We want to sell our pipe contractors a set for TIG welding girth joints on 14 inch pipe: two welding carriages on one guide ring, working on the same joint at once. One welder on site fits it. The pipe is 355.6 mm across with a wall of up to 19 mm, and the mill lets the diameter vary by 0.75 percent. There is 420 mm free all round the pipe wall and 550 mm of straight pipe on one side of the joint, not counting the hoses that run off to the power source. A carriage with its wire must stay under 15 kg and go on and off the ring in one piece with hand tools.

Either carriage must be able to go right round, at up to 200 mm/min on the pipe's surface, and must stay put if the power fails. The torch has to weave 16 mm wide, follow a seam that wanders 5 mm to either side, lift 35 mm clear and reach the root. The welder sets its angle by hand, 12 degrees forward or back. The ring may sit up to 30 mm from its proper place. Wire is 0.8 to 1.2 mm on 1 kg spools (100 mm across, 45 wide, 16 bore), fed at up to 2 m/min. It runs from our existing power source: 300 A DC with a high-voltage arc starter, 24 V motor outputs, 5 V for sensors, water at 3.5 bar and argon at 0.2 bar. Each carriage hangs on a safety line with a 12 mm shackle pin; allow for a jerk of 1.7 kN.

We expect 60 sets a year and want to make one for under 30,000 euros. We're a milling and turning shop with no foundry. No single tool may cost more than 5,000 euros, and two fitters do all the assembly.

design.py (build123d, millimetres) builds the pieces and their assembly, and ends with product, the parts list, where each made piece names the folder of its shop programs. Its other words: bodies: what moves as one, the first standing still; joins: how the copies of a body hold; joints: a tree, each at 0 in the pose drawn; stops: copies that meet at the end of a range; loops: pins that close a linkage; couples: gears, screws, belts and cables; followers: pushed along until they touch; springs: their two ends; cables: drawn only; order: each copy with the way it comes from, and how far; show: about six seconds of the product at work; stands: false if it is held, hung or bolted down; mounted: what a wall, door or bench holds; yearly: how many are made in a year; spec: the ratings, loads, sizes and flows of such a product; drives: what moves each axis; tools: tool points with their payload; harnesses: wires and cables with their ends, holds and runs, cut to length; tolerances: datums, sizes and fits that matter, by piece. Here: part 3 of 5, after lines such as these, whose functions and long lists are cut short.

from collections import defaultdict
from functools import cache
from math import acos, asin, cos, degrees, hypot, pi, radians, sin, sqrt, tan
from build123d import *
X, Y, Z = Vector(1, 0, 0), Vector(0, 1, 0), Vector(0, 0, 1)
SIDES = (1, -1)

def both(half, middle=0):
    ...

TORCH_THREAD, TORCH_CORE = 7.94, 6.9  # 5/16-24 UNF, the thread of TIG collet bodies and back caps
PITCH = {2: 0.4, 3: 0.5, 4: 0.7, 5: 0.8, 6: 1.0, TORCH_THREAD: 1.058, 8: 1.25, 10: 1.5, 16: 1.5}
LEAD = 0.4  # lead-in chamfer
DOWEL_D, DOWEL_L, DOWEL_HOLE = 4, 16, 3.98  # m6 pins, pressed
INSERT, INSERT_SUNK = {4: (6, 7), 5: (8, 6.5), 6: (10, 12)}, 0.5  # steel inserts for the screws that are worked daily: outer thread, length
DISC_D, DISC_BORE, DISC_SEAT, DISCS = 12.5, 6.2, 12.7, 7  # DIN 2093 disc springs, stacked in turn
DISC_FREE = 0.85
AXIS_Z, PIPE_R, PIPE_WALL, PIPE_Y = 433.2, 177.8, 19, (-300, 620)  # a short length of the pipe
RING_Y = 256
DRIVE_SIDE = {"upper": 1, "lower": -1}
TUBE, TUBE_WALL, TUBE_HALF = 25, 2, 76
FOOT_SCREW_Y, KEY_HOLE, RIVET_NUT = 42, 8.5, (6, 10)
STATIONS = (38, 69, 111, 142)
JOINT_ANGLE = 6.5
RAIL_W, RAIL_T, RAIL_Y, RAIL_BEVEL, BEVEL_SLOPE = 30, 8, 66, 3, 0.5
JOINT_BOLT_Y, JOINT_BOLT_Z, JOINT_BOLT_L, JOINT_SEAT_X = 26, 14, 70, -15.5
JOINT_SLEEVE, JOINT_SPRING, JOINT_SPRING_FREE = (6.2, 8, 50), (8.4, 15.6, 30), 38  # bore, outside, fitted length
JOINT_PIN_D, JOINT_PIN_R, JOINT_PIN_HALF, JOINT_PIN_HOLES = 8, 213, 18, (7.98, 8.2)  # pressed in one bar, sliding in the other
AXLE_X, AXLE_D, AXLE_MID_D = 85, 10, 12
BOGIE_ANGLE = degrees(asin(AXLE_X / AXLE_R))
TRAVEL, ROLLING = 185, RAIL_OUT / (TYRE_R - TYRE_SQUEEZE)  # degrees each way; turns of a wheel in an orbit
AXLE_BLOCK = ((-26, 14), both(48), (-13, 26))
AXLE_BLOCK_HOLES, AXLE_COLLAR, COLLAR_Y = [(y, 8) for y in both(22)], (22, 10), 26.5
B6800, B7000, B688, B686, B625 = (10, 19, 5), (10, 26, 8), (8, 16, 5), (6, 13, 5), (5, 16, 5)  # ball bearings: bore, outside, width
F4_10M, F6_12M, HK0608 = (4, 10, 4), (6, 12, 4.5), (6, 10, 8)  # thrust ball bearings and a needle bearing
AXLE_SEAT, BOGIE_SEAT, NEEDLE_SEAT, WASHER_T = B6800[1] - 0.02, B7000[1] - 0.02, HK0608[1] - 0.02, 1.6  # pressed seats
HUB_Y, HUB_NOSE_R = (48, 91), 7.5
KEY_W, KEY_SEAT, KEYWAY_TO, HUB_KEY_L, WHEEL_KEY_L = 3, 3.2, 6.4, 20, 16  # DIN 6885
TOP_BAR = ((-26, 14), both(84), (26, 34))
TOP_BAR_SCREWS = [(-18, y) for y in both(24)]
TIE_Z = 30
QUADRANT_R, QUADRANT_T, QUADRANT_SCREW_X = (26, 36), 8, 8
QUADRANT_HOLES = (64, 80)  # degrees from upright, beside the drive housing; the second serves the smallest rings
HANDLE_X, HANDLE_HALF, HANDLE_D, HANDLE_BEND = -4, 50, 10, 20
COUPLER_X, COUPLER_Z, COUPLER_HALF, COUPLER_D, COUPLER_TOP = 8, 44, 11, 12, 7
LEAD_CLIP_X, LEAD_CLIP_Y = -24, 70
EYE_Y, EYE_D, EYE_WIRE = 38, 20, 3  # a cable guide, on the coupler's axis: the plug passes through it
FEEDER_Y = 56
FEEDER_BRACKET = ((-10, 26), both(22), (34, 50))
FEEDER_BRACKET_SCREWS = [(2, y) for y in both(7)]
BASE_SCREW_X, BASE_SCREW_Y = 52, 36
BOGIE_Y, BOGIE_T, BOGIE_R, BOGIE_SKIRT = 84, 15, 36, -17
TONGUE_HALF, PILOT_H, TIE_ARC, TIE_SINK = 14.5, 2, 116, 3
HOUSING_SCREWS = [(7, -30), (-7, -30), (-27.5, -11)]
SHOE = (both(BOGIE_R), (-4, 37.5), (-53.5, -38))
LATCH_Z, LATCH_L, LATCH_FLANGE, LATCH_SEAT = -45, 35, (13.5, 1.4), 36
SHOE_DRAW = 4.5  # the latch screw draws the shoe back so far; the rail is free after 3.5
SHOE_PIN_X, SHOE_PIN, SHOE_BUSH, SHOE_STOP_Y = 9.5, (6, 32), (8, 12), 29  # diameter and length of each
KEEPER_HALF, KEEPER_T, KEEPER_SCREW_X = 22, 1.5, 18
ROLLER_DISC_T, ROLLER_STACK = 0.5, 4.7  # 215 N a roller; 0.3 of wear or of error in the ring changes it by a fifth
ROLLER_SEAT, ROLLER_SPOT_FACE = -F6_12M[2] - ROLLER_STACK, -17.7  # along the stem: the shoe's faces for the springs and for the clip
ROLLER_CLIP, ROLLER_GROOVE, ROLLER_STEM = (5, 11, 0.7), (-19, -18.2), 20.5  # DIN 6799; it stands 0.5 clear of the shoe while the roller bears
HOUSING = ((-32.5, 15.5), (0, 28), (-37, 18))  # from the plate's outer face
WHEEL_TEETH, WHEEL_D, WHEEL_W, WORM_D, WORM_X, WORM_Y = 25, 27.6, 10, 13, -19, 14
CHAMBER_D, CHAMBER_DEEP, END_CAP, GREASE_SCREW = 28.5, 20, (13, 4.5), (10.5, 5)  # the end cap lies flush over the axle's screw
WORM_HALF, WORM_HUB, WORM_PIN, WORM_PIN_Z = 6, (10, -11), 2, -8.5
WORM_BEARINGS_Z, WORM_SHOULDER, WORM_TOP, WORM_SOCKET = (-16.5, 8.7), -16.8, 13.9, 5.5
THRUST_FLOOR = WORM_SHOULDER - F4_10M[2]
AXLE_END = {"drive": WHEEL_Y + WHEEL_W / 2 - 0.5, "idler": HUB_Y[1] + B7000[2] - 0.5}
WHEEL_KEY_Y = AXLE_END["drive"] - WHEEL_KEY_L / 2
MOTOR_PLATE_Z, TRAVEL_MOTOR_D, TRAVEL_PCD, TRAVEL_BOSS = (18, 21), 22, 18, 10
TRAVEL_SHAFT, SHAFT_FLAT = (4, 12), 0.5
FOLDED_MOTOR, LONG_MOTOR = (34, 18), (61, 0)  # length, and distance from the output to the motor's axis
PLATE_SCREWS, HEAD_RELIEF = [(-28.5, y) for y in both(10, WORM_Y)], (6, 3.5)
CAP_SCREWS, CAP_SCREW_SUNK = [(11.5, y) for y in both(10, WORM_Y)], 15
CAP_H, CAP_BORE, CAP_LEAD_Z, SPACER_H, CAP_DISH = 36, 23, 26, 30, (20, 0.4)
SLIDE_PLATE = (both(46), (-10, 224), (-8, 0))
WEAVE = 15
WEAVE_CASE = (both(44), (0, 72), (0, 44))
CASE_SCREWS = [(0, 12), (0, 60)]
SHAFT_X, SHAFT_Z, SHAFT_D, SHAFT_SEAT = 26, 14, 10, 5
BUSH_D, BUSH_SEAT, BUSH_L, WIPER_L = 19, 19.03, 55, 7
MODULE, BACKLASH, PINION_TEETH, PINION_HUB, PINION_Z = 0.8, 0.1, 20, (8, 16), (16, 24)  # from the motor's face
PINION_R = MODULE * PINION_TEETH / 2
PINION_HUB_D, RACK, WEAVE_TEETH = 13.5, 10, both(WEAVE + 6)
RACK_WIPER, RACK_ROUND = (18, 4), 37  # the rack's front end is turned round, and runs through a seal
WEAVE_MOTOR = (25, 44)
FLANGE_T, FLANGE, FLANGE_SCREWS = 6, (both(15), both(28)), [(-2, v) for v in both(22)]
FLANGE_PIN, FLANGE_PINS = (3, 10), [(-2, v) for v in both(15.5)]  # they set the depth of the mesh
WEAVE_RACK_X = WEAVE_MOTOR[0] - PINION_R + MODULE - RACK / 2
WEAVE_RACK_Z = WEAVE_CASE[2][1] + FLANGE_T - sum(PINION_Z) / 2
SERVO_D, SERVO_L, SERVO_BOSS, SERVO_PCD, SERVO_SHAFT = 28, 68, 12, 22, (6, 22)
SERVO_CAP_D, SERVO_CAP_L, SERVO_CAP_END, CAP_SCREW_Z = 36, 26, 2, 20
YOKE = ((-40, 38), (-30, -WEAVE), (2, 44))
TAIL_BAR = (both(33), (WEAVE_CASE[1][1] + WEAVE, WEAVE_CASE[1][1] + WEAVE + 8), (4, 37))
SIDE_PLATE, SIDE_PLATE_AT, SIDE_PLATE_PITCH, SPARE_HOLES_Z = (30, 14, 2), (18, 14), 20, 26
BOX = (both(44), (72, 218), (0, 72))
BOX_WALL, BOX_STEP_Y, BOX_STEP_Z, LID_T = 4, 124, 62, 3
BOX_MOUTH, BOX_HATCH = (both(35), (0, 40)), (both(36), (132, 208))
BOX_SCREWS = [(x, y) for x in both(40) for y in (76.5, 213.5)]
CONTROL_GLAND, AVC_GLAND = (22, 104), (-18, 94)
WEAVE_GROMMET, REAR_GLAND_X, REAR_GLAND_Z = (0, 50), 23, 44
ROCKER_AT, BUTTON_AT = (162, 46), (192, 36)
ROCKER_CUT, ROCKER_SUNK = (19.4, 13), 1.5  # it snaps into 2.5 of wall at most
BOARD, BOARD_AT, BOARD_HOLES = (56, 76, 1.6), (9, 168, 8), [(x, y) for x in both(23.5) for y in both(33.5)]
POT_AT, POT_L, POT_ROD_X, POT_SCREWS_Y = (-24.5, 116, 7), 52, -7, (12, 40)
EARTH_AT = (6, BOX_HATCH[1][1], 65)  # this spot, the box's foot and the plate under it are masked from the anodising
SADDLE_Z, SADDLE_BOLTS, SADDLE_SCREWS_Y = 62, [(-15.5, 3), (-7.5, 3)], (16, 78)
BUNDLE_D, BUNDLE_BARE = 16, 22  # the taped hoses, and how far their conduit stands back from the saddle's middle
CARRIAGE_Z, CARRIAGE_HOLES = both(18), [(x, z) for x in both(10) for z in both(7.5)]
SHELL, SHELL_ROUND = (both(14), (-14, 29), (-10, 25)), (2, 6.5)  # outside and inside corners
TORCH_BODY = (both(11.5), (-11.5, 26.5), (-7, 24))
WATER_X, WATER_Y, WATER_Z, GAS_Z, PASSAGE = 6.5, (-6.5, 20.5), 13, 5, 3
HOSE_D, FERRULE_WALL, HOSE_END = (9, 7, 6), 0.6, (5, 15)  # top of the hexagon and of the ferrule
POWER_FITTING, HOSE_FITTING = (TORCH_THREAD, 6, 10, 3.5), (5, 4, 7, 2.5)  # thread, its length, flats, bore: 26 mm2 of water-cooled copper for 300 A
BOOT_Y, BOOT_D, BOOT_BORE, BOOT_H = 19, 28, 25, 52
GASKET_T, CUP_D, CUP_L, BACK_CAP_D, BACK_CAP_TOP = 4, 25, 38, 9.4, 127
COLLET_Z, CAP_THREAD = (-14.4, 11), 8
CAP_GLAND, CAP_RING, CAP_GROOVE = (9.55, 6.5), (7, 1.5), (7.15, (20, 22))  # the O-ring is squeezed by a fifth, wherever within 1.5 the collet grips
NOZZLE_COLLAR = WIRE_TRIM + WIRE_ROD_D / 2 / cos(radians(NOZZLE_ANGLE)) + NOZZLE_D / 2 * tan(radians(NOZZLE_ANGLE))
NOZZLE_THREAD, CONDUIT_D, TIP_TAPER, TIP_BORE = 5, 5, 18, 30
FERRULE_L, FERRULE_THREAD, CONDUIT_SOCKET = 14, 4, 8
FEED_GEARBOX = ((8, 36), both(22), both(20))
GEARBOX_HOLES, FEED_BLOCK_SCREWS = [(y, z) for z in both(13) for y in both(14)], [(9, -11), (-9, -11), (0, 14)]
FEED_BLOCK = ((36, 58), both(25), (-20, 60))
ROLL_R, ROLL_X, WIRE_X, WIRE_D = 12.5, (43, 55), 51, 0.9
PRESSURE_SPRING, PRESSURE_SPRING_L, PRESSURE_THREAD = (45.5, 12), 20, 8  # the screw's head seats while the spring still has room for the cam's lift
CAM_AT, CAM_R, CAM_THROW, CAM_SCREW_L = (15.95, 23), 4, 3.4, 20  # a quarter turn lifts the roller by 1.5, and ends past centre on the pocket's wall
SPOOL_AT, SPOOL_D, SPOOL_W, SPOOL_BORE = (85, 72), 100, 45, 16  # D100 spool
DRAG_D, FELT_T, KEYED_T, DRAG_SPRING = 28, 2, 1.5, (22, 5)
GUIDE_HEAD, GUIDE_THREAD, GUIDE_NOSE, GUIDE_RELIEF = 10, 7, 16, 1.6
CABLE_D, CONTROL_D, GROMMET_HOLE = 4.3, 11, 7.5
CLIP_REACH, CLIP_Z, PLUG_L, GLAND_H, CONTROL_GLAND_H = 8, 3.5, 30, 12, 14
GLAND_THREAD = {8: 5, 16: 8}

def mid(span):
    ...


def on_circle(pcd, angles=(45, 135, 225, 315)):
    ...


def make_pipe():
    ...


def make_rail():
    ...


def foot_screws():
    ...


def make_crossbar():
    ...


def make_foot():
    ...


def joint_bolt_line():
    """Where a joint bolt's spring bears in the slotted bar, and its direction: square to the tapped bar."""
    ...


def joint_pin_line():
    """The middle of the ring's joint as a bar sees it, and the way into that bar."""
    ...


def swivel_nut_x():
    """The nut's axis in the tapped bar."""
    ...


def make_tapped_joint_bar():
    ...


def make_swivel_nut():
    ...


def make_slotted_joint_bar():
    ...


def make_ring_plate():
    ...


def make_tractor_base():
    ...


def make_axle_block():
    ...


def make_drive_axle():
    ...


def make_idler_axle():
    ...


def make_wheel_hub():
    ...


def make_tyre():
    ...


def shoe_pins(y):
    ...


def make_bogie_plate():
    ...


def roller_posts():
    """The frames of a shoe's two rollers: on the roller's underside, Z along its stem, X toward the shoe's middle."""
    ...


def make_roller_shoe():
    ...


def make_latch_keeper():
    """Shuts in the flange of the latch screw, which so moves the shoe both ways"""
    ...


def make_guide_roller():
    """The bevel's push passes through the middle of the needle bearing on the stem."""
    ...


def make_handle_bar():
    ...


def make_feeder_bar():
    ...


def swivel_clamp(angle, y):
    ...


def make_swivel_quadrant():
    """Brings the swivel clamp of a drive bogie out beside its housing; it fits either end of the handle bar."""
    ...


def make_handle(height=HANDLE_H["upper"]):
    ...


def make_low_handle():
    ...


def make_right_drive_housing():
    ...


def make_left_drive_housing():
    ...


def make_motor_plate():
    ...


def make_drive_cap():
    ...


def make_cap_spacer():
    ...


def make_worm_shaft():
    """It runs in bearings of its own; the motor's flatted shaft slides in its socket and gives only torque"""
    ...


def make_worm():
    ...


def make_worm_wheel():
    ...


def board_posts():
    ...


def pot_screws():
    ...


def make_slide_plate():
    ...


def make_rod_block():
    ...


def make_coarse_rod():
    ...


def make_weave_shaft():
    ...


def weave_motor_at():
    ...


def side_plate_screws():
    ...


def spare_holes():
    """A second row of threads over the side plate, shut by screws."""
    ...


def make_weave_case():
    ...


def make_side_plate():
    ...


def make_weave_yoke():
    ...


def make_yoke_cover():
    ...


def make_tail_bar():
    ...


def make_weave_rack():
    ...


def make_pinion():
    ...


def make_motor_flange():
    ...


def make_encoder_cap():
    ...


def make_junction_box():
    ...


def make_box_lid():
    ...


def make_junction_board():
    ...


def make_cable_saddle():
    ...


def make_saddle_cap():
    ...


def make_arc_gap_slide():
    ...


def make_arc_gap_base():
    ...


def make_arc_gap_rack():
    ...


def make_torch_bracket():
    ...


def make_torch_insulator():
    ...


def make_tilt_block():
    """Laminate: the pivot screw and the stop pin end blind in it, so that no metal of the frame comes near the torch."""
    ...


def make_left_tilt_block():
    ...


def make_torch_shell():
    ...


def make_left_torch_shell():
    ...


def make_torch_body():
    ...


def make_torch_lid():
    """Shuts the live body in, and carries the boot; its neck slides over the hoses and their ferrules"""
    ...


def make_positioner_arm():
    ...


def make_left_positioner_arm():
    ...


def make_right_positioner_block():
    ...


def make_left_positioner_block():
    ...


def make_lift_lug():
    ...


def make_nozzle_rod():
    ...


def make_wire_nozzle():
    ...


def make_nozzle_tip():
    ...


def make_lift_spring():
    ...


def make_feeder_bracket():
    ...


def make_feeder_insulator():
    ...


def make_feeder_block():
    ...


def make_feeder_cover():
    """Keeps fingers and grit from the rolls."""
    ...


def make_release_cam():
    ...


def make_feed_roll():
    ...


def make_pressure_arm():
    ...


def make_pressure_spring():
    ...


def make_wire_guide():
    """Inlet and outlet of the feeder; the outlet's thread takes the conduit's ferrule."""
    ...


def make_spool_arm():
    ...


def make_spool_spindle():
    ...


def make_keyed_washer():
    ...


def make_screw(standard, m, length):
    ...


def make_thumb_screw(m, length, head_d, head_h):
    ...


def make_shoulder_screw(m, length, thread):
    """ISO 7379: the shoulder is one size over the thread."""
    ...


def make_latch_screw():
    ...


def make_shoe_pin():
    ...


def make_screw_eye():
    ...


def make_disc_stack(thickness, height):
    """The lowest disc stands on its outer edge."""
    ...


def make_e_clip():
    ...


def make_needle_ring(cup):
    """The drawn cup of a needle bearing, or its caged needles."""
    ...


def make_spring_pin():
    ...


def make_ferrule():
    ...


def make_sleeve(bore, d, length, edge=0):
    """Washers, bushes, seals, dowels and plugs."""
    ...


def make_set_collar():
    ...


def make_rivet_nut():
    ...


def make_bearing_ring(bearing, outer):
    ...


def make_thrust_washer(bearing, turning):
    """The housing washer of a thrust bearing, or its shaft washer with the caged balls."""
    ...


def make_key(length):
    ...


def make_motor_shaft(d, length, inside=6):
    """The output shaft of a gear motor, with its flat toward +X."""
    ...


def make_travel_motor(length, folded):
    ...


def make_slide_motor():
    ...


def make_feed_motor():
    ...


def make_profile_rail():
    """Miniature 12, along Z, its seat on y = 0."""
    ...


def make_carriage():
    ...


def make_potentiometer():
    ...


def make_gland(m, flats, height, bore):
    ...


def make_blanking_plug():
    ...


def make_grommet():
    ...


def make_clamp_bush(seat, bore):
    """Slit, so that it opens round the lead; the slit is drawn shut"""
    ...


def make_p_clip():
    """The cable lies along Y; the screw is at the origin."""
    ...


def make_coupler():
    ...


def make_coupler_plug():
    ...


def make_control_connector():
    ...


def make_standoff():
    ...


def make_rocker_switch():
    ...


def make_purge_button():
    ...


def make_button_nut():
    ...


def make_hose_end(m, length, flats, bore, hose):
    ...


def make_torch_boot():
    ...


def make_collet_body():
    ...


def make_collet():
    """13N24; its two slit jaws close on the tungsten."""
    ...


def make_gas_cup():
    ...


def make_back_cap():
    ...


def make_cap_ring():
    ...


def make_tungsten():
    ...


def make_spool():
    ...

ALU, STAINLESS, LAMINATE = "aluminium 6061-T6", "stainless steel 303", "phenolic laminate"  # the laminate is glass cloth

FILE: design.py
BLACK, PALE, YELLOW, STRAW = "black anodised", "anodised aluminium", "#e9b833 plastic", "#d9cc8c plastic"
pieces, makers = {}, {}


def made(name, make, material=ALU, finish=BLACK, **more):
    pieces[name] = {"folder": make.__name__[5:], "material": material, "finish": finish, **more}
    makers[name] = make


def bought(name, sold_as, make, material=None, finish=None, grams=None, threads=None, **more):
    words = {"bought": sold_as, "material": material, "finish": finish, "grams": grams, "threads": threads, **more}
    pieces[name] = {word: value for word, value in words.items() if value is not None}
    makers[name] = make


def thread(male, d, start, way, length, pitch=None):
    return {"male": male, "d": d, "pitch": pitch or PITCH[d], "from": list(Vector(start)), "to": list(Vector(start) + way * length)}


def stud(d, length, top=0, pitch=None):
    return [thread(True, d, (0, 0, top), -Z, length, pitch)]


@cache
def shape(name):
    return makers[name]()


made("Rail", make_rail, "aluminium 6063-T6", "dark grey anodised")
made("Crossbar", make_crossbar, "aluminium 6063-T6", "aluminium")  # bars and plate go through the rails' bath wholly masked
made("Foot", make_foot, "aluminium 6063-T6", "aluminium")
made("Tapped joint bar", make_tapped_joint_bar, finish="aluminium")
made("Slotted joint bar", make_slotted_joint_bar, finish="aluminium")
made("Swivel nut", make_swivel_nut, "alloy steel 42CrMo4", "blackened steel")
made("Ring plate", make_ring_plate, "aluminium 5052-H32", "aluminium")
made("Tractor base", make_tractor_base)
made("Axle block", make_axle_block, finish=PALE)
made("Drive axle", make_drive_axle, "alloy steel 42CrMo4", "zinc steel")
made("Idler axle", make_idler_axle, "alloy steel 42CrMo4", "zinc steel")
made("Wheel hub", make_wheel_hub)
made("Tyre", make_tyre, "TPU", "black rubber")  # polyurethane of 90 Shore A
made("Bogie plate", make_bogie_plate)
made("Roller shoe", make_roller_shoe)
made("Latch keeper", make_latch_keeper, "steel DC01", "blackened steel")
made("Guide roller", make_guide_roller, "bearing steel 100Cr6", "ground steel")
made("Handle bar", make_handle_bar)
made("Feeder bar", make_feeder_bar)
made("Swivel quadrant", make_swivel_quadrant, "aluminium 7075-T6")
made("Handle", make_handle)
made("Low handle", make_low_handle)
made("Right drive housing", make_right_drive_housing)
made("Left drive housing", make_left_drive_housing)
made("Motor plate", make_motor_plate, "aluminium 7075-T6")
made("Drive cap", make_drive_cap, finish=PALE)
made("Cap spacer", make_cap_spacer)
made("Worm shaft", make_worm_shaft, "alloy steel 42CrMo4", "steel")
made("Slide plate", make_slide_plate)
made("Rod block", make_rod_block)
made("Coarse rod", make_coarse_rod, "hardened shaft steel", "ground steel")
made("Weave case", make_weave_case)
made("Side plate", make_side_plate, "stainless steel 304", "stainless steel")
made("Weave shaft", make_weave_shaft, "hardened shaft steel", "ground steel")
made("Weave yoke", make_weave_yoke)
made("Yoke cover", make_yoke_cover, finish="dark grey anodised")
made("Tail bar", make_tail_bar)
made("Weave rack", make_weave_rack, "steel C45", "blackened steel")
made("Pinion", make_pinion, "alloy steel 42CrMo4", "blackened steel")
made("Motor flange", make_motor_flange)
made("Encoder cap", make_encoder_cap)
made("Junction box", make_junction_box)
made("Box lid", make_box_lid, "aluminium 5052-H32")
made("Junction board", make_junction_board, "FR4", "green")
made("Cable saddle", make_cable_saddle)
made("Saddle cap", make_saddle_cap)
made("Arc gap slide", make_arc_gap_slide)
made("Arc gap base", make_arc_gap_base)
made("Arc gap rack", make_arc_gap_rack, "steel C45", "blackened steel")
made("Torch bracket", make_torch_bracket)
made("Torch insulator", make_torch_insulator, LAMINATE, YELLOW)
made("Tilt block", make_tilt_block, LAMINATE, STRAW)
made("Left tilt block", make_left_tilt_block, LAMINATE, STRAW)
made("Torch shell", make_torch_shell, LAMINATE, "black plastic")
made("Left torch shell", make_left_torch_shell, LAMINATE, "black plastic")
made("Torch lid", make_torch_lid, LAMINATE, "black plastic")
made("Torch body", make_torch_body, "brass C360", "brass")
made("Positioner arm", make_positioner_arm)

made("Left positioner arm", make_left_positioner_arm)
made("Right positioner block", make_right_positioner_block)
made("Left positioner block", make_left_positioner_block)
made("Lift lug", make_lift_lug, "brass C360", "brass")
made("Nozzle rod", make_nozzle_rod, STAINLESS, "stainless steel")
made("Wire nozzle", make_wire_nozzle, STAINLESS, "stainless steel", threads=[thread(True, 5, (0, 0, NOZZLE_COLLAR), Z, NOZZLE_THREAD)])
made("Nozzle tip", make_nozzle_tip, "copper", "copper", threads=[thread(False, 5, (0, 0, NOZZLE_COLLAR), Z, NOZZLE_THREAD + 1)])
made("Lift spring", make_lift_spring, "stainless steel 304", "stainless steel")
made("Feeder bracket", make_feeder_bracket)
made("Feeder insulator", make_feeder_insulator, LAMINATE, YELLOW)
made("Feeder block", make_feeder_block)
made("Feeder cover", make_feeder_cover, "aluminium 5052-H32")
made("Release cam", make_release_cam, STAINLESS, "stainless steel")
made("Feed roll", make_feed_roll, "alloy steel 42CrMo4", "blackened steel")
made("Pressure arm", make_pressure_arm, finish=PALE)
made("Pressure spring", make_pressure_spring, "spring steel", "steel")
made("Wire guide", make_wire_guide, STAINLESS, "stainless steel", threads=stud(6, GUIDE_THREAD - GUIDE_RELIEF, -GUIDE_RELIEF))
made("Spool arm", make_spool_arm)
made("Spool spindle", make_spool_spindle)
made("Keyed washer", make_keyed_washer, "stainless steel 304", "stainless steel")
pieces["Feeder block"]["threads"] = [thread(False, 6, (WIRE_X, side * FEED_BLOCK[1][1], ROLL_R), -side * Y, 5) for side in SIDES]

bought("Pipe", "steel pipe NPS 14, 355.6 x 19, with a bevelled girth joint", make_pipe, "mild steel S235", "#7a4a28 paint", prop=True)
for name, number, bearing in (("Axle bearing", 6800, B6800), ("Worm bearing", 686, B686), ("Upper worm bearing", 688, B688), ("Pressure roller", 625, B625)):
    for ring in ("inner", "outer"):
        bought(f"{name} {ring} ring", f"BEARING {number}", lambda b=bearing, outer=ring == "outer": make_bearing_ring(b, outer))
for ring, grams in (("inner", 7), ("outer", 13)):  # the rollers' pull on the bogie plate is a thrust of 600 N in it
    bought(f"Bogie bearing {ring} ring", "angular contact ball bearing 7000 B 2RS, 10 x 26 x 8, 40 degrees, C0 2.5 kN", lambda outer=ring == "outer": make_bearing_ring(B7000, outer), "bearing steel", "steel", grams)
for name, unit, bearing, grams in (("Thrust bearing", "F4-10M, 4 x 10 x 4, 925 N", F4_10M, (0.5, 0.9)), ("Roller thrust bearing", "F6-12M, 6 x 12 x 4.5, 1.8 kN", F6_12M, (0.7, 1.5))):
    for turning, washer in enumerate(("housing", "shaft")):
        bought(f"{name} {washer} washer", f"thrust ball bearing {unit}", lambda a=(bearing, turning): make_thrust_washer(*a), "bearing steel", "steel", grams[turning])
for part, material, grams in (("cup", "case-hardened sheet steel", 1.16), ("needles", "bearing steel 100Cr6 needles in a steel cage", 0.95)):
    bought(f"Needle bearing {part}", "drawn cup needle bearing HK0608, 6 x 10 x 8", lambda cup=part == "cup": make_needle_ring(cup), material, "steel", grams)
unit = f"worm reducer set {WHEEL_TEETH}:1, module 1, centres {-WORM_X}, hardened and ground worm, throated CuSn12 wheel with keyway, 5 N m"
bought("Worm", unit, make_worm, "case-hardening steel 16MnCr5", "ground steel", 12)
bought("Worm wheel", unit, make_worm_wheel, "phosphor bronze", "bronze", 47)
for name, kind, sizes, grams in (("Travel motor", "folded spur gear motor 40 x 22 x 34 with a coreless motor 16 x 26, 150:1", FOLDED_MOTOR, 80), ("Long travel motor", "planetary gear motor 22 mm, 128:1", LONG_MOTOR, 105)):
    unit = f"{kind}, 24 V 5 W brushed and suppressed, 60 rpm, 0.5 N m, with encoder"
    bought(name, unit, lambda s=sizes: make_travel_motor(*s), "steel", "steel", grams, [thread(False, 2, (0, y, 0), -Z, 4) for y in both(TRAVEL_PCD / 2)])
    bought(f"{name} shaft", unit, lambda: make_motor_shaft(*TRAVEL_SHAFT), "steel C45", "steel", 2)
unit = "planetary gear motor 28 mm, 24 V 10 W brushed and suppressed, 139:1, 35 rpm, 1 N m, with encoder"
bought("Slide motor", unit, make_slide_motor, "steel", "stainless steel", 190, [thread(False, 3, (u, v, 0), -Z, 5) for u, v in on_circle(SERVO_PCD)])
bought("Slide motor shaft", unit, lambda: make_motor_shaft(*SERVO_SHAFT), "steel C45", "steel", 6)
unit = "worm gear motor 36 mm, 24 V 10 W brushed and suppressed, 150:1, 35 rpm, 1 N m, with encoder"
bought("Feed motor", unit, make_feed_motor, "steel", "black paint", 480,
       [thread(False, 4, (FEED_GEARBOX[0][0], v, w), X, 9) for v, w in GEARBOX_HOLES] + [thread(False, 3, (FEED_GEARBOX[0][1], v, w), -X, 6) for v, w in FEED_BLOCK_SCREWS])
bought("Feed motor shaft", unit, lambda: make_motor_shaft(6, 20), "steel C45", "steel", 6)
unit = "profile rail and carriage miniature 12, standard, 150 long, 2.84 kN"
bought("Profile rail", unit, make_profile_rail, "bearing steel", "ground steel", 98)
bought("Rail carriage", unit, make_carriage, "bearing steel", "ground steel", 34, [thread(False, 3, (x, 13, z), -Y, 3.5) for x, z in CARRIAGE_HOLES])
unit = "linear potentiometer 10k, 35 mm stroke, spring return"
bought("Weave potentiometer", unit, make_potentiometer, "aluminium", "black plastic", 18)
bought("Potentiometer plunger", unit, lambda: make_sleeve(0, 3, POT_L + 2), "stainless steel 304", "stainless steel", 3)
unit = "filler wire 0.9 mm, 1 kg on a D100 spool"
bought("Spool", unit, make_spool, "PS", "white plastic", 60)
bought("Wire coil", unit, lambda: make_sleeve(40, 88, SPOOL_W - 6), "steel", "#b9a48c metal", 1000)
bought("Ball bush", "linear ball bush 10 x 19 x 55, long, 588 N", lambda: make_sleeve(SHAFT_D + 0.03, BUSH_D, BUSH_L, LEAD), "bearing steel", "steel", 62)
bought("Wiper seal", "shaft seal 10 x 19 x 7", lambda: make_sleeve(SHAFT_D, BUSH_D + 0.12, WIPER_L, LEAD), "rubber NBR", "black rubber", 3)
bought("Rack seal", "shaft seal 10 x 18 x 4", lambda: make_sleeve(RACK - 0.1, RACK_WIPER[0] + 0.12, RACK_WIPER[1], LEAD), "rubber NBR", "black rubber", 1.5)
bought("Shoe bush", "sintered bush 6 x 8 x 12", lambda: make_sleeve(SHOE_PIN[0] + 0.05, SHOE_BUSH[0] + 0.03, SHOE_BUSH[1], 0.3), "sintered bronze", "bronze", 1.8)
bought("Shoe pin", "hardened dowel pin 6 m6 x 32, tapped M4, ISO 8735", make_shoe_pin, "hardened steel, 60 HRC", "ground steel", 6.4, [thread(False, 4, (0, 0, 0), -Z, 7)])
bought("Latch screw", f"socket cap screw with flange M6 x {LATCH_L}, 12.9", make_latch_screw, "steel", "steel", 11, stud(6, 24, 24 - LATCH_L))
bought("Roller clip", f"DIN6799 {ROLLER_CLIP[0]}", make_e_clip)
bought("Roller springs", f"stack of {DISCS} disc springs DIN 2093 B 12.5, {DISCS * DISC_FREE:g} free, fitted at {ROLLER_STACK}", lambda: make_disc_stack(ROLLER_DISC_T, ROLLER_STACK), "spring steel", "blackened steel", 2.5)
bought("Joint spring", f"die spring ISO 10243 16 x 8, extra heavy, 72 N/mm, {JOINT_SPRING_FREE} free, 24.8 solid, fitted at {JOINT_SPRING[2]}", lambda: make_sleeve(*JOINT_SPRING), "spring steel", "blackened steel", 20)
bought("Joint sleeve", "steel spacer tube {} x {} x {}".format(*JOINT_SLEEVE), lambda: make_sleeve(*JOINT_SLEEVE), "alloy steel 42CrMo4", "blackened steel", 7.9)
bought("Joint washer", f"hardened washer 6.4 x 15 x {WASHER_T}", lambda: make_sleeve(6.4, 15, WASHER_T), "steel C45", "zinc steel", 1.8)
for m, (d, length) in INSERT.items():
    bought(f"Thread insert M{m}", f"screw-locking steel thread insert M{m} in M{d} x {length}, with thread lock outside", lambda a=(m, d, length): make_sleeve(*a), "stainless steel 303", "stainless steel",
           round(0.005 * (d**2 - m**2) * length, 1), stud(d, length, length) + [thread(False, m, (0, 0, length), -Z, length)])
bought("Rivet nut", "flush rivet nut M4, 6 x 10", make_rivet_nut, "steel", "zinc steel", 1.2, [thread(False, 4, (0, 0, 0), -Z, RIVET_NUT[1])])
bought("Cam screw", f"shoulder screw 5 x {CAM_SCREW_L}, M4 x 6, 12.9, with thread lock", lambda: make_shoulder_screw(4, CAM_SCREW_L, 6), "steel", "steel", 5, stud(4, 6, -CAM_SCREW_L))
bought("Pivot screw", "shoulder screw 6 x 6, M5 x 6, 12.9, with thread lock", lambda: make_shoulder_screw(5, 6, 6), "steel", "steel", 5, stud(5, 6, -6))
bought("Hub key", f"parallel key DIN 6885 A 3 x 3 x {HUB_KEY_L}", lambda: make_key(HUB_KEY_L), "steel C45", "steel", 1.4)
bought("Wheel key", f"parallel key DIN 6885 A 3 x 3 x {WHEEL_KEY_L}", lambda: make_key(WHEEL_KEY_L), "steel C45", "steel", 0.7)
bought("Axle washer", "thick washer DIN 7349 M4", lambda: make_sleeve(4.3, 12, WASHER_T), "steel", "zinc steel", 1.2)
bought("Dowel", f"ISO2338 {DOWEL_D}x{DOWEL_L}", lambda: make_sleeve(0, DOWEL_D, DOWEL_L, 0.3))
bought("Flange dowel", "ISO2338 {}x{}".format(*FLANGE_PIN), lambda: make_sleeve(0, *FLANGE_PIN, 0.3))
bought("Joint dowel", f"ISO2338 {JOINT_PIN_D}x{2 * JOINT_PIN_HALF}", lambda: make_sleeve(0, JOINT_PIN_D, 2 * JOINT_PIN_HALF, 0.8))
bought("Worm pin", "slotted spring pin ISO 8752 2 x 10, heavy duty, 2.82 kN", make_spring_pin, "spring steel", "blackened steel", 0.146, flexible=True)
bought("Axle collar", "aluminium set collar 12 x 22 x 10, tapped M4", make_set_collar, "aluminium", PALE, 7, [thread(False, 4, (AXLE_COLLAR[0] / 2, 0, 0), -X, 5)])
bought("End cap", "gearbox end cap 13 x 4.5, rubber on steel", lambda: make_sleeve(0, END_CAP[0] + 0.1, END_CAP[1]), "rubber NBR", BLACK, 1)
bought("Screw eye", "eye bolt M4 x 7, ring 20 x 14, with thread lock", make_screw_eye, "stainless steel 304", "stainless steel", 4, stud(4, 7))
bought("Conduit ferrule", "push-on fitting M5 with union nut, for tube 5 x 3", make_ferrule, "brass", "nickel", 4, stud(5, FERRULE_THREAD))
bought("Earth washer", "serrated lock washer DIN 6798 A 4.3", lambda: make_sleeve(4.3, 8, 0.5), "spring steel", "zinc steel", 0.1)
bought("Lead stop pin", "hardened dowel pin 4 m6 x 20, steel, ISO 8734", lambda: make_sleeve(0, DOWEL_D, 20, 0.3), "hardened steel, 60 HRC", "ground steel", 1.97)
for name, m, length, head_d, head_h, finish in (("Coarse clamp knob", 5, 55, 20, 8, "black plastic"), ("Lift screw", 4, 40, 18, 3.5, "stainless steel"), ("Cross clamp knob", 6, 45, 22, 5, "stainless steel"),
                                                 ("Pressure screw", 8, PRESSURE_THREAD, 16, 5, "stainless steel"), ("Spool knob", 6, 16, DRAG_D, 8, "black plastic")):
    patch = "" if "clamp" in name else ", with nylon locking patch"  # on those that are set, not drawn tight
    bought(name, f"knurled thumb screw M{m} x {length}, head {head_d} x {head_h}{patch}", lambda a=(m, length, head_d, head_h): make_thumb_screw(*a), "steel", finish, 14, stud(m, length))
bought("Drag washer", "felt friction washer 16 x 28 x 2", lambda: make_sleeve(SPOOL_BORE, DRAG_D, FELT_T), "felt", "dark grey felt", 0.3)
bought("Drag spring", "crest-to-crest wave spring 22 x 16.2, 8 N/mm, 9 free, fitted at 5", lambda: make_sleeve(SPOOL_BORE + 0.2, *DRAG_SPRING), "stainless spring steel 301", "stainless steel", 1.5)
bought("Cable gland", "brass EMC cable gland M8, cable 3 to 5 mm", lambda: make_gland(8, 11, GLAND_H, CABLE_D), "brass", "nickel", 6, stud(8, GLAND_THREAD[8]))
bought("Control gland", "brass EMC cable gland M16 x 1.5, black, cable 7 to 11 mm", lambda: make_gland(16, 22, CONTROL_GLAND_H, CONTROL_D), "brass", "black paint", 32, stud(16, GLAND_THREAD[16]))
bought("Bend relief", "rubber bend relief for a cable of 4 to 4.5 mm", lambda: make_sleeve(CABLE_D, 9, 4, 1), "rubber CR", "#2e8b70 rubber", 0.3)
bought("Blanking plug", "brass blanking plug M8", make_blanking_plug, "brass", "nickel", 4, stud(8, GLAND_THREAD[8]))
bought("Grommet", "rubber grommet 7.5 x 4, 4 mm panel", make_grommet, "rubber EPDM", "black rubber", 0.4)
bought("Lead bush", "slit rubber clamp bush, flanged, for a cable of 4.3 in a seat of 8 x 20", lambda: make_clamp_bush("feeder", CABLE_D), "rubber CR", "black rubber", 1.6)
bought("Hose bush", "slit rubber clamp bush, flanged, for a bundle of 16 in a seat of 22 x 20", lambda: make_clamp_bush("torch", BUNDLE_D), "rubber CR", "black rubber", 7.5)
bought("Cable clip", "nylon P-clip, cable 4 to 4.5 mm, M3", make_p_clip, "PA6", "black plastic", 0.5)
bought("Travel coupler", "M8 T-coupler, 8 pins, keyed, screened, with moulded lead", make_coupler, "brass", "nickel", 14, [thread(False, 8, (0, side * COUPLER_HALF, 0), -side * Y, 6, 1) for side in SIDES])
bought("Travel plug", "M8 cable plug, 8 pins, keyed, screened", make_coupler_plug, "TPU", "#1f5f4d plastic", 7, stud(8, 5, pitch=1))  # only its nut turns
bought("Control connector", "angled circular coupling M27, 26 pins, screened", make_control_connector, "zinc", "#7b776a metal", 95)
bought("Board standoff", "hexagon standoff M3 x 8, male and female", make_standoff, "brass", "nickel", 1.8, stud(3, 6) + [thread(False, 3, (0, 0, BOARD_AT[2]), -Z, 6)])
bought("Direction switch", "snap-in rocker switch 21 x 15, 6 A", make_rocker_switch, "PA6", "#c0281e plastic", 4)
unit = "panel push button M7, 1 A, with nut"
bought("Purge button", unit, make_purge_button, "brass", "brass", 5, [thread(True, 7, (0, 0, 4), -Z, 8, 0.75)])
bought("Button nut", "panel nut M7 x 0.75", make_button_nut, "brass", "brass", 1.5, [thread(False, 7, (0, 0, 0), Z, 3, 0.75)])
for name, d in zip(("Water fitting", "Gas fitting"), HOSE_D[1:]):
    bought(name, f"crimped end of a {d} mm hose, M5 with sealing face", lambda d=d: make_hose_end(*HOSE_FITTING, d), "brass", "brass", 4, stud(*HOSE_FITTING[:2]))
bought("Power fitting", "crimped copper end of a water-cooled 300 A power cable, 5/16-24 with sealing face", lambda: make_hose_end(*POWER_FITTING, HOSE_D[0]), "copper", "copper", 9, stud(*POWER_FITTING[:2]))
bought("Lid screw", "PEEK socket cap screw M3 x 8", lambda: make_screw("ISO4762", 3, 8), "PEEK", "black plastic", 0.15, stud(3, 8))
bought("Passage plug", "brass sealing plug 3 x 2.5", lambda: make_sleeve(0, PASSAGE - 0.05, 2.5, 0.3), "brass", "brass", 0.14)
bought("Torch boot", f"chloroprene sleeve 25 x 28 x {BOOT_H}", make_torch_boot, "rubber CR", "black rubber", 7)
bought("Cup gasket", "TIG cup gasket, silicone", lambda: make_sleeve(11.1, 28, GASKET_T + 0.6, 0.5), "silicone", "white rubber", 2.8)
bought("Collet body", "TIG gas lens collet body 3.2 mm", make_collet_body, "brass", "brass", 30, stud(TORCH_THREAD, 8, TORCH_BODY[2][0] + 8) + stud(18, 10, SHELL[2][0] - GASKET_T - 1, 1.5))
bought("Collet", "TIG collet 3.2 mm", make_collet, "copper", "copper", 1.9, flexible=True)
bought("Gas cup", "TIG gas cup, alumina, size 6", make_gas_cup, "ceramic", "#e08fa6 ceramic", 25, [thread(False, 18, (0, 0, 0), -Z, 13, 1.5)])
bought("Back cap", "TIG back cap, long", make_back_cap, "bakelite", "black plastic", 12, [thread(True, TORCH_THREAD, (0, 0, COLLET_Z[1]), Z, CAP_THREAD)])
bought("Back cap O-ring", "O-ring {} x {}".format(*CAP_RING), make_cap_ring, "rubber FKM", "black rubber", 0.09)
bought("Tungsten", "tungsten electrode 3.2 x 175", make_tungsten, "tungsten", "steel", 27)

SCREW_KINDS = {"cap": ("Cap screw", "ISO4762"), "button": ("Button screw", "ISO7380"), "locked": ("Button screw with thread lock", "ISO7380"),
               "sunk": ("Countersunk screw", "ISO10642"), "set": ("Set screw", "ISO4026"),
               "locked cap": ("Cap screw with thread lock", "ISO4762"), "locked set": ("Set screw with thread lock", "ISO4026")}


# ---------------------------------------------------------------- placing, in the order of assembly
places, bodies = defaultdict(list), {"ring": []}
order, joins, joints, stops, loops, couples, followers, springs, drives, tools, flows, cables, harnesses = ([] for _ in range(13))


def along(at, way, x_dir=None):
    """The place of a piece whose own Z points along way."""
    return Plane(at, x_dir=x_dir, z_dir=way).location


class Bench:
    """A frame in which pieces are put on a body, and the list of steps that takes them."""

    def __init__(self, frame, body, steps, name=None):
        self.frame, self.body, self.steps, self.name = frame, body, steps, name

    def at(self, place=Location(), body=None):
        return Bench(self.frame * place, body or self.body, self.steps, self.name)

    def aside(self, name, place=Location(), body=None):
        """A group that is built on its own first."""
        return Bench(self.frame * place, body or self.body, [], name)

    def point(self, at=(0, 0, 0)):
        return [round(v, 3) for v in (self.frame * Pos(Vector(at))).position]

    def way(self, way):
        return [round(v, 6) for v in (self.frame * Pos(way)).position - self.frame.position]

    def copy(self, piece, place=Location(), body=None):
        places[piece].append(self.frame * place)
        name = f"{piece}-{len(places[piece])}"
        bodies.setdefault(body or self.body, []).append(name)
        return name

    def step(self, names, way=None, travel=30):
        self.steps.append({"put": names, **({"from": self.way(way), "travel": travel} if way else {})})
        return names

    def put(self, piece, place=Location(), way=None, travel=30, body=None, **joined):
        name = self.step([self.copy(piece, place, body)], way, travel)[0]
        joins.extend([name, other, how] for how, other in joined.items())
        return name

    def take(self, group, way=None, travel=60, path=()):
        self.steps.append({"group": group.name, "steps": group.steps})
        self.step(["@" + group.name], way, travel)
        if path:
            self.steps[-1]["path"] = [self.way(move) for move in path]

    def screws(self, kind, m, length, points, way, sunk=0):
        """Screws whose shanks point along way; their heads bear sunk below points."""
        title, standard = SCREW_KINDS[kind]
        piece = f"{title} M{m}x{length}"
        bought(piece, f"{standard} M{m}x{length}", lambda: make_screw(standard, m, length))
        return self.step([self.copy(piece, along(Vector(at) + way * sunk, -way)) for at in points], -way, length + sunk + 2 + 10 * ("set" in kind))

    def bearing(self, name, place, way, travel, inner_body, outer_body=None, seat=None):
        inner, outer = self.step([self.copy(f"{name} inner ring", place, inner_body), self.copy(f"{name} outer ring", place, outer_body)], way, travel)
        if seat:
            joins.append([outer, seat, "press"])
        return inner, outer

    def thrust_bearing(self, seat, way, shaft_body, name="Thrust bearing"):
        self.step([self.copy(f"{name} housing washer", along(seat, way)), self.copy(f"{name} shaft washer", along(seat, way), shaft_body)], way, 40)

    def inserts(self, m, points, way):
        return self.step([self.copy(f"Thread insert M{m}", along(Vector(at) + way * INSERT_SUNK, way)) for at in points], -way, 20)

    def joint(self, name, kind, at, axis, span=None, moves=None, **more):
        """A joint on this bench's body; it moves the body of its own name unless another is given."""
        joints.append({"name": name, "type": kind, "on": self.body, "moves": moves or name, "at": self.point(at), "axis": self.way(axis), **({"range": list(span)} if span else {}), **more})
        return moves or name


def end_stops(joint, span, low, high=None):
    stops.extend({"joint": joint, "at": at, "between": pair} for at, pair in zip(span, (low, high or low)))


def fit_ring(site):
    """Two welded halves on their feet, lined up by two dowels and drawn round the pipe by four sprung swing bolts."""
    def station(angle, level=TUBE):
        return Rot(0, angle, 0) * Pos(0, 0, PIPE_R + level)

    halves = [site.aside(f"ring half {k + 1}", Pos(0, RING_Y, 0) * Rot(0, 180 * k, 0)) for k in range(2)]
    for half in halves:
        bars = [half.put("Slotted joint bar", station(JOINT_ANGLE))]
        rails = [half.put("Rail", Pos(0, side * RAIL_Y, 0), side * Y) for side in SIDES]
        bars += [half.at(station(angle)).put("Crossbar", way=-Z) for angle in STATIONS]
        bars += [half.at(station(180 - JOINT_ANGLE)).put("Tapped joint bar", Rot(0, 0, 180), -Z), half.put("Ring plate", way=-X)]
        joins.extend([bar, rail, "weld"] for bar in bars for rail in rails)  # TIG fillets along the rails' inner edges
        end, (middle, inward) = half.at(station(180 - JOINT_ANGLE) * Rot(0, 0, 180)), joint_pin_line()
        end.step([end.copy("Swivel nut", along((swivel_nut_x(), y, JOINT_BOLT_Z), Y, -X)) for y in both(JOINT_BOLT_Y)], -Z)
        end.put("Joint dowel", along(middle - inward * JOINT_PIN_HALF, inward), -inward, press=bars[-2])
        for angle in (JOINT_ANGLE, *STATIONS, 180 - JOINT_ANGLE):
            foot = half.aside(f"{half.name} foot at {angle:g}", station(angle, 0))
            tube = foot.put("Foot")
            for at in foot_screws():
                foot.put("Rivet nut", Pos(at), Z, crimp=tube)
            half.take(foot, Y, 2 * TUBE_HALF + 10)
            hollow = angle in STATIONS
            half.at(station(angle)).screws("locked", 4, 12 if hollow else 35, foot_screws(), -Z, hollow * (TUBE - TUBE_WALL))
        site.at(site.frame.inverse() * half.frame).take(half, X, 250)
    seat, way = joint_bolt_line()
    for k in range(2):
        joint, seats = site.at(Pos(0, RING_Y, 0) * station(180 * k + JOINT_ANGLE)), [seat + Y * y for y in both(JOINT_BOLT_Y)]
        tops = [at - way * JOINT_SPRING[2] for at in seats]
        for piece, toward in (("Joint sleeve", way), ("Joint spring", way), ("Joint washer", -way)):
            joint.step([joint.copy(piece, along(at, toward)) for at in tops], -way, 60)
        joint.screws("cap", 6, JOINT_BOLT_L, [at - way * WASHER_T for at in tops], way)


def fit_travel_drive(bogie, head, side):
    """Wheel, housing, worm, motor and cap on a bogie plate. Gives the housing, and the motor with its shaft, its gland and the gland's bench."""
    tall, name = head == "lower", f"{head} worm {'AB'[side < 0]}"
    case = bogie.at(Pos(0, BOGIE_T, 0) if side > 0 else Pos(0, BOGIE_T + HOUSING[1][1], 0) * Rot(0, 0, 180))
    wheel = bogie.put("Worm wheel", Rot(0, -side * BOGIE_ANGLE, 0) * along((0, BOGIE_T + WORM_Y, 0), Y, Z), Y, body=f"{head} drive axle")
    empty = bogie.aside(f"{name} housing")
    housing = empty.put(f"{'Right' if side > 0 else 'Left'} drive housing", Pos(0, BOGIE_T, 0))
    empty.screws("locked set", 3, 4, [(side * GREASE_SCREW[0], BOGIE_T + HOUSING[1][1], GREASE_SCREW[1])], -Y)
    bore = Bench(case.frame, case.body, empty.steps)
    bore.thrust_bearing((WORM_X, WORM_Y, THRUST_FLOOR), Z, name)
    _, lower_ring = bore.bearing("Worm bearing", Pos(WORM_X, WORM_Y, WORM_BEARINGS_Z[0]), Z, 40, name)
    bogie.take(empty, Y, 40)
    bogie.screws("locked cap", 4, 16, [(side * x, 0, z) for x, z in HOUSING_SCREWS], Y, 5)
    case.joint(name, "hinge", (WORM_X, WORM_Y, 0), Z)
    spindle = case.aside(f"{name} on its shaft", Pos(WORM_X, WORM_Y, 0), name)
    arbor = spindle.put("Worm shaft")
    worm = spindle.put("Worm", way=-Z)
    pin = spindle.put("Worm pin", along((0, WORM_HUB[0] / 2, WORM_PIN_Z), Y, Z), Y, press=arbor)
    _, upper_ring = spindle.bearing("Upper worm bearing", Pos(0, 0, WORM_BEARINGS_Z[1]), Z, 20, name, case.body)
    case.take(spindle, Z, 45)  # it is screwed in through the wheel's teeth
    joins.extend([[pin, worm, "press"], [lower_ring, housing, "glue"], [upper_ring, housing, "glue"]])
    unit = case.aside(f"{name} motor")
    kind, face = "Long travel motor" if tall else "Travel motor", along((WORM_X, WORM_Y, MOTOR_PLATE_Z[1]), -Z, -X)
    motor, shaft = unit.step([unit.copy(kind, face), unit.copy(f"{kind} shaft", face, name)])
    unit.put("Motor plate", Pos(0, 0, MOTOR_PLATE_Z[0]), -Z)
    unit.screws("cap", 2, 6, [(WORM_X, y, MOTOR_PLATE_Z[0]) for y in both(TRAVEL_PCD / 2, WORM_Y)], Z)
    unit.thrust_bearing((WORM_X, WORM_Y, MOTOR_PLATE_Z[0]), -Z, name)
    case.take(unit, Z, 40)
    case.screws("cap", 3, 8, [(x, y, MOTOR_PLATE_Z[1]) for x, y in PLATE_SCREWS], -Z)
    if tall:
        case.put("Cap spacer", Pos(0, 0, MOTOR_PLATE_Z[1]), Z, 70)
    cap = case.at(Pos(0, 0, MOTOR_PLATE_Z[1] + tall * SPACER_H))
    cap.put("Drive cap", way=Z, travel=40)
    cap.screws("cap", 3, 30 + tall * SPACER_H, [(x, y, CAP_H) for x, y in CAP_SCREWS], -Z, CAP_SCREW_SUNK)
    outlet = cap.at(along((HOUSING[0][1], WORM_Y, CAP_LEAD_Z), X, Y))
    gland = outlet.put("Cable gland", way=Z)
    outlet.put("Bend relief", Pos(0, 0, GLAND_H), Z, glue=gland)
    couples.append({"follows": name, "drive": f"{head} drive axle", "ratio": -DRIVE_SIDE[head] * WHEEL_TEETH, "between": [worm, wheel], "unit": True})
    return housing, (motor, shaft, gland, outlet)


def fit_shoe(bogie, plate, name):
    """A captive shoe with two sprung guide rollers, which its latch screw draws under the rail's bevel."""
    bogie.inserts(6, [(0, BOGIE_T, LATCH_Z)], -Y)
    stop_faces = shoe_pins(SHOE_STOP_Y + SHOE_DRAW)
    for at in stop_faces:
        bogie.put("Shoe pin", along(at, Y), Y, press=plate)
    shoe = bogie.aside(name, body=name)
    block = shoe.put("Roller shoe")
    for at in shoe_pins(BOGIE_T):
        shoe.put("Shoe bush", along(at, Y), -Y, 40, press=block)
    posts = [shoe.at(place) for place in roller_posts()]
    for n, post in enumerate(posts, 1):
        body, race = f"{name} roller {n}", Pos(0, 0, ROLLER_SPOT_FACE + 0.2)
        cup, _ = post.step([post.copy("Needle bearing cup", race), post.copy("Needle bearing needles", race, body)], -Z)
        joins.append([cup, block, "press"])
        post.put("Roller springs", Pos(0, 0, ROLLER_SEAT), Z)
        post.thrust_bearing((0, 0, ROLLER_SEAT + ROLLER_STACK), Z, body, "Roller thrust bearing")
        roller = post.put("Guide roller", way=Z, body=body)
        post.put("Roller clip", Pos(0, 0, ROLLER_GROOVE[0]), -X, 12, body, snap=roller)
    bogie.take(shoe, Y, 45)
    stop = bogie.screws("locked", 4, 6, stop_faces, -Y)[0]
    latch = bogie.joint(f"{name} latch", "screw", (0, BOGIE_T / 2, LATCH_Z), Y, (0, 360 * SHOE_DRAW / PITCH[6]), pitch=PITCH[6])
    bogie.put("Latch screw", along((0, LATCH_SEAT, LATCH_Z), Y), Y, 40, latch)
    bogie.put("Latch keeper", along((0, SHOE[1][1], LATCH_Z), Y, X), Y, 10, name)
    bogie.at(body=name).screws("locked", 3, 8, [(x, SHOE[1][1] + KEEPER_T, LATCH_Z) for x in both(KEEPER_SCREW_X)], -Y)
    bogie.joint(name, "slide", (SHOE_PIN_X, BOGIE_T + SHOE_BUSH[1] / 2, LATCH_Z), Y, (0, SHOE_DRAW))
    loops.append({"between": [name, latch], "at": bogie.point((0, LATCH_SEAT, LATCH_Z)), "axis": bogie.way(Y)})
    end_stops(name, (0, SHOE_DRAW), [block, plate], [block, stop])
    for n, post in enumerate(posts, 1):  # they roll on the rail's bevel and float on their springs; they have no couple
        post.joint(f"{name} roller {n}", "hinge", (0, 0, ROLLER_SPOT_FACE + HK0608[2] / 2), Z)

def fit_axle(tractor, head, kind, found):
    """One axle with its wheels and top bar."""
    name = f"{head} {kind} axle"
    bench = tractor.aside(name, Rot(0, 0, 0 if kind == "drive" else 180) * Pos(AXLE_X, 0, 0))
    bench.joint(name, "hinge", (0, 0, 0), Y * bench.way(Y)[1], both(round(TRAVEL * ROLLING)) if kind == "drive" else None)
    block = found[f"{kind} block"] = bench.put("Axle block")
    bench.put("Dowel", Pos(BASE_SCREW_X - AXLE_X, 0, AXLE_BLOCK[2][0]), -Z, press=block)
    bench.step([bench.copy("Axle collar", Pos(0, y, 0), name) for y in both(COLLAR_Y)], X, 40)  # they keep grit from the bearings
    shaft = bench.put(f"{kind.title()} axle", way=Y, travel=180, body=name)
    bench.at(body=name).screws("locked set", 4, 5, [(AXLE_COLLAR[0] / 2, y, 0) for y in both(COLLAR_Y)], -X)
    for side in SIDES:
        inner, _ = bench.bearing("Axle bearing", along((0, side * HUB_Y[0], 0), -side * Y), side * Y, 80, name, seat=block)
        joins.append([inner, shaft, "press"])  # k5, drawn at size; the end screws clamp rings and hubs to the shoulders
        bench.put("Hub key", Pos(0, side * RAIL_Y, KEY_SEAT), Z, body=name)
        wheel = bench.aside(f"{name} wheel {'AB'[side < 0]}", along((0, side * RAIL_Y, 0), side * Y, Z), name)
        tyre = wheel.put("Tyre", way=Z, travel=50, overmould=wheel.put("Wheel hub"))
        bench.take(wheel, side * Y, 80)
    rail = f"Rail-{1 + (places['Tyre'][-1].position.Y < RING_Y) + 2 * (places['Tyre'][-1].position.X < 0)}"
    rolling = {"follows": f"{head} travel", "ratio": 1 / ROLLING, "between": [rail, tyre]} if kind == "drive" else {"follows": name, "ratio": 1, "between": [tyre, rail]}
    couples.append({**rolling, "drive": f"{head} drive axle", "friction": True, "planet": True})
    top = bench.aside(f"{name} top bar")
    top.put("Handle bar" if kind == "drive" else "Feeder bar")
    if kind == "drive":
        top.put("Screw eye", Pos(COUPLER_X, -DRIVE_SIDE[head] * EYE_Y, TOP_BAR[2][1]), Z)
        top.put("Handle" if head == "upper" else "Low handle", Pos(HANDLE_X, 0, TOP_BAR[2][1]), Z)
        top.screws("sunk", 5, 16, [(HANDLE_X, y, TOP_BAR[2][0]) for y in both(HANDLE_HALF)], Z)
        for side in SIDES:
            top.put("Swivel quadrant", Pos(0, side * (BOGIE_Y - QUADRANT_T / 2), 0), side * Y)
            top.screws("sunk", 4, 16, [(x, side * BOGIE_Y, TIE_Z) for x in both(QUADRANT_SCREW_X)], -side * Y)
    else:
        top.put("Feeder bracket", Pos(0, -FEEDER_Y, 0), Z)
        top.screws("cap", 5, 16, [(x, y - FEEDER_Y, FEEDER_BRACKET[2][1]) for x, y in FEEDER_BRACKET_SCREWS], -Z, 7)
    bench.take(top, Z)
    bench.screws("sunk", 5, 16, [(x, y, TOP_BAR[2][1]) for x, y in TOP_BAR_SCREWS], -Z)
    if kind == "drive":
        found["coupler"] = bench.put("Travel coupler", Pos(COUPLER_X, 0, COUPLER_Z), X)
        bench.screws("cap", 3, 25, [(COUPLER_X, 0, COUPLER_Z + COUPLER_TOP)], -Z)
        found["plugs"] = [bench.put("Travel plug", along((COUPLER_X, side * COUPLER_HALF, COUPLER_Z), side * Y), side * Y, 10) for side in SIDES]
        clip = (LEAD_CLIP_X + CLIP_REACH, DRIVE_SIDE[head] * LEAD_CLIP_Y, TOP_BAR[2][1])
        found["travel clip"] = bench.put("Cable clip", Pos(clip), Z)
        bench.screws("cap", 3, 8, [Vector(clip) + 2 * Z], -Z)
    found[kind] = bench
    tractor.take(bench, path=(-9 * Z, 60 * (X if kind == "drive" else -X)))


def fit_bogies(bench, head, kind, found):
    """A bogie is built on the bench, and comes off whole for a change of tyre: two screws from outside."""
    name = f"{head} {kind} axle"
    for side in SIDES:
        bogie = bench.aside(f"{name} bogie {'AB'[side < 0]}", Rot(0, BOGIE_ANGLE, 0) * Rot(0, 0, 90 - 90 * side) * Pos(0, BOGIE_Y, 0))
        plate = bogie.put("Bogie plate")
        bogie.bearing("Bogie bearing", along((0, HUB_Y[1] - BOGIE_Y, 0), Y), Y, 30, name, seat=plate)
        fit_shoe(bogie, plate, f"{head} {kind} shoe {'AB'[side < 0]}")
        if kind == "drive":
            housing, motor = fit_travel_drive(bogie, head, side)
            found.setdefault("travel", []).append(motor)
        bench.take(bogie, side * Y, 45)
        bench.screws("locked cap", 4, 20, [swivel_clamp(QUADRANT_HOLES[0] * (kind == "drive"), side * (BOGIE_Y + BOGIE_T))], -side * Y, TIE_SINK)
        if kind == "drive":
            bench.put("Wheel key", Pos(0, side * WHEEL_KEY_Y, KEY_SEAT), side * Y, body=name)
        end = side * (AXLE_END[kind] + 0.5)
        bench.put("Axle washer", along((0, end, 0), side * Y), side * Y, body=name)
        bench.at(body=name).screws("locked", 4, 10, [(0, end + side * WASHER_T, 0)], -side * Y)
        if kind == "drive":
            bench.put("End cap", along((0, side * (BOGIE_Y + BOGIE_T + HOUSING[1][1]), 0), -side * Y), side * Y, 10, press=housing)


def fit_slide_motor(bench, name, place):
    """Gear motor, flange, pinion and cap, screwed on as one. Gives the motor, its shaft, the pinion and the motor's bench."""
    unit = bench.aside(f"{name} and motor", place)
    unit.joint(name, "hinge", (0, 0, 0), Z)
    motor, shaft = unit.step([unit.copy("Slide motor"), unit.copy("Slide motor shaft", body=name)])
    flange = unit.put("Motor flange", way=Z)
    for at in FLANGE_PINS:
        unit.put("Flange dowel", Pos(*at, 0), Z, press=flange)
    unit.screws("sunk", 3, 10, [(u, v, FLANGE_T) for u, v in on_circle(SERVO_PCD)], -Z)
    pinion = unit.put("Pinion", way=Z, body=name)
    unit.at(body=name).screws("locked set", 4, 4, [(SERVO_SHAFT[0] / 2 + 3.5, 0, mid(PINION_HUB))], -X)
    cap = unit.at(Pos(0, 0, -SERVO_L - SERVO_CAP_END))
    cap.put("Encoder cap", way=-Z)
    cap.screws("locked set", 3, 4, [(SERVO_CAP_D / 2, 0, CAP_SCREW_Z)], -X)
    seat = bench.at(place)
    seat.take(unit, -Z, 30)
    seat.screws("sunk", 4, 12, [(u, v, 0) for u, v in FLANGE_SCREWS], Z)
    return motor, shaft, pinion, unit


def fit_weave(slide, head, found):
    """The weave unit, the board and the junction box on the slide plate."""
    name = f"{head} weave"
    found["slide plate"] = slide.put("Slide plate")
    case = slide.put("Weave case", way=Z)
    slide.screws("sunk", 5, 16, [(x, y, SLIDE_PLATE[2][0]) for x, y in CASE_SCREWS], Z)
    slide.put("Side plate", along((WEAVE_CASE[0][1], *SIDE_PLATE_AT), X, Y), X)
    slide.screws("button", 3, 6, [Vector(at) + X * SIDE_PLATE[2] for at in side_plate_screws()], -X)
    slide.screws("button", 3, 6, spare_holes(), -X)
    for x in both(SHAFT_X):
        slide.put("Ball bush", along((x, WIPER_L, SHAFT_Z), Y), -Y, 75, glue=case)  # retaining compound, cured with the shafts in
        slide.put("Wiper seal", along((x, 0, SHAFT_Z), Y), -Y, press=case)
    slide.put("Rack seal", along((WEAVE_RACK_X, 0, WEAVE_RACK_Z), Y), -Y, press=case)
    ram = slide.aside(f"{name} ram", body=slide.joint(name, "slide", (SHAFT_X, mid(WEAVE_CASE[1]), SHAFT_Z), Y, both(WEAVE)))
    yoke = ram.put("Weave yoke")
    ram.step([ram.copy("Weave shaft", along((x, 0, SHAFT_Z), Y)) for x in both(SHAFT_X)], Y)
    ram.screws("cap", 5, 16, [(x, YOKE[1][0], SHAFT_Z) for x in both(SHAFT_X)], Y, 5.5)
    slide.take(ram, -Y, 100)
    tail = slide.at(body=name)
    rack = tail.put("Weave rack", Pos(WEAVE_RACK_X, WEAVE_MOTOR[1], WEAVE_RACK_Z), Y, 110)
    tail.screws("cap", 4, 16, [(WEAVE_RACK_X, YOKE[1][0], WEAVE_RACK_Z)], Y, 6)
    bar = tail.put("Tail bar", Pos(0, TAIL_BAR[1][0], 0), Y, 150)
    tail.screws("cap", 5, 16, [(x, TAIL_BAR[1][1], SHAFT_Z) for x in both(SHAFT_X)], -Y)
    tail.screws("cap", 4, 16, [(WEAVE_RACK_X, TAIL_BAR[1][1], WEAVE_RACK_Z)], -Y)
    end_stops(name, both(WEAVE), [bar, case], [yoke, case])
    motor, shaft, pinion, unit = fit_slide_motor(slide, f"{name} pinion", weave_motor_at())
    found["weave"] = motor, unit
    couples.append({"follows": f"{name} pinion", "drive": name, "ratio": degrees(1 / PINION_R), "between": [pinion, rack]})
    drives.append({"joint": name, "by": [motor, shaft], "rated": 100, "peak": 200, "speed": 25.3})

    sensor = slide.joint(f"{name} sensor", "slide", (POT_AT[0] + POT_ROD_X, *POT_AT[1:]), Y, (-WEAVE - 1, WEAVE + 2))
    found["pot"], plunger = slide.step([slide.copy("Weave potentiometer", Pos(POT_AT)), slide.copy("Potentiometer plunger", along((POT_AT[0] + POT_ROD_X, TAIL_BAR[1][1], POT_AT[2]), Y), sensor)], Y, 110)
    followers.append({"joint": sensor, "between": [plunger, bar], "toward": -1})
    slide.screws("cap", 3, 8, [(x, y, 3) for x, y in pot_screws()], -Z)
    slide.step([slide.copy("Board standoff", Pos(x, y, 0)) for x, y in board_posts()], Z)
    found["board"] = slide.put("Junction board", Pos(BOARD_AT), Z)
    slide.screws("button", 3, 6, [(x, y, BOARD_AT[2] + BOARD[2]) for x, y in board_posts()], -Z)

    box = slide.aside(f"{head} junction box")
    wall, side = box.put("Junction box"), DRIVE_SIDE[head]
    found["box"] = wall
    found["switch"] = box.put("Direction switch", along((BOX[0][0] + ROCKER_SUNK, *ROCKER_AT), -X, Y), -X, snap=wall)
    found["button"] = box.put("Purge button", along((BOX[0][0], *BUTTON_AT), -X), X, 20)
    box.put("Button nut", along((BOX[0][0], *BUTTON_AT), -X), -X)
    found["control gland"] = box.put("Control gland", Pos(*CONTROL_GLAND, BOX_STEP_Z), Z)
    found["arc gap gland"] = box.put("Cable gland", Pos(*AVC_GLAND, BOX_STEP_Z), Z)
    found["travel gland"] = box.put("Cable gland", along((side * REAR_GLAND_X, BOX[1][1], REAR_GLAND_Z), Y), Y)
    box.put("Blanking plug", along((-side * REAR_GLAND_X, BOX[1][1], REAR_GLAND_Z), Y), Y)
    found["grommet"] = box.put("Grommet", along((WEAVE_GROMMET[0], BOX[1][0], WEAVE_GROMMET[1]), Y), -Y, 10, snap=wall)
    saddle = box.at(Pos(0, BOX[1][1], SADDLE_Z))
    found["saddle"] = saddle.put("Cable saddle", way=Y)
    box.screws("cap", 4, 16, [(x, BOX_HATCH[1][1], SADDLE_Z + z) for x, z in SADDLE_BOLTS], Y)
    box.put("Earth washer", along(EARTH_AT, -Y), -Y, 10)
    found["earth"] = box.screws("cap", 4, 8, [Vector(EARTH_AT) - Y / 2], Y)[0]
    slide.take(box, Z, 130)
    slide.screws("cap", 3, 10, [(x, y, SLIDE_PLATE[2][0]) for x, y in BOX_SCREWS], Z, 4)
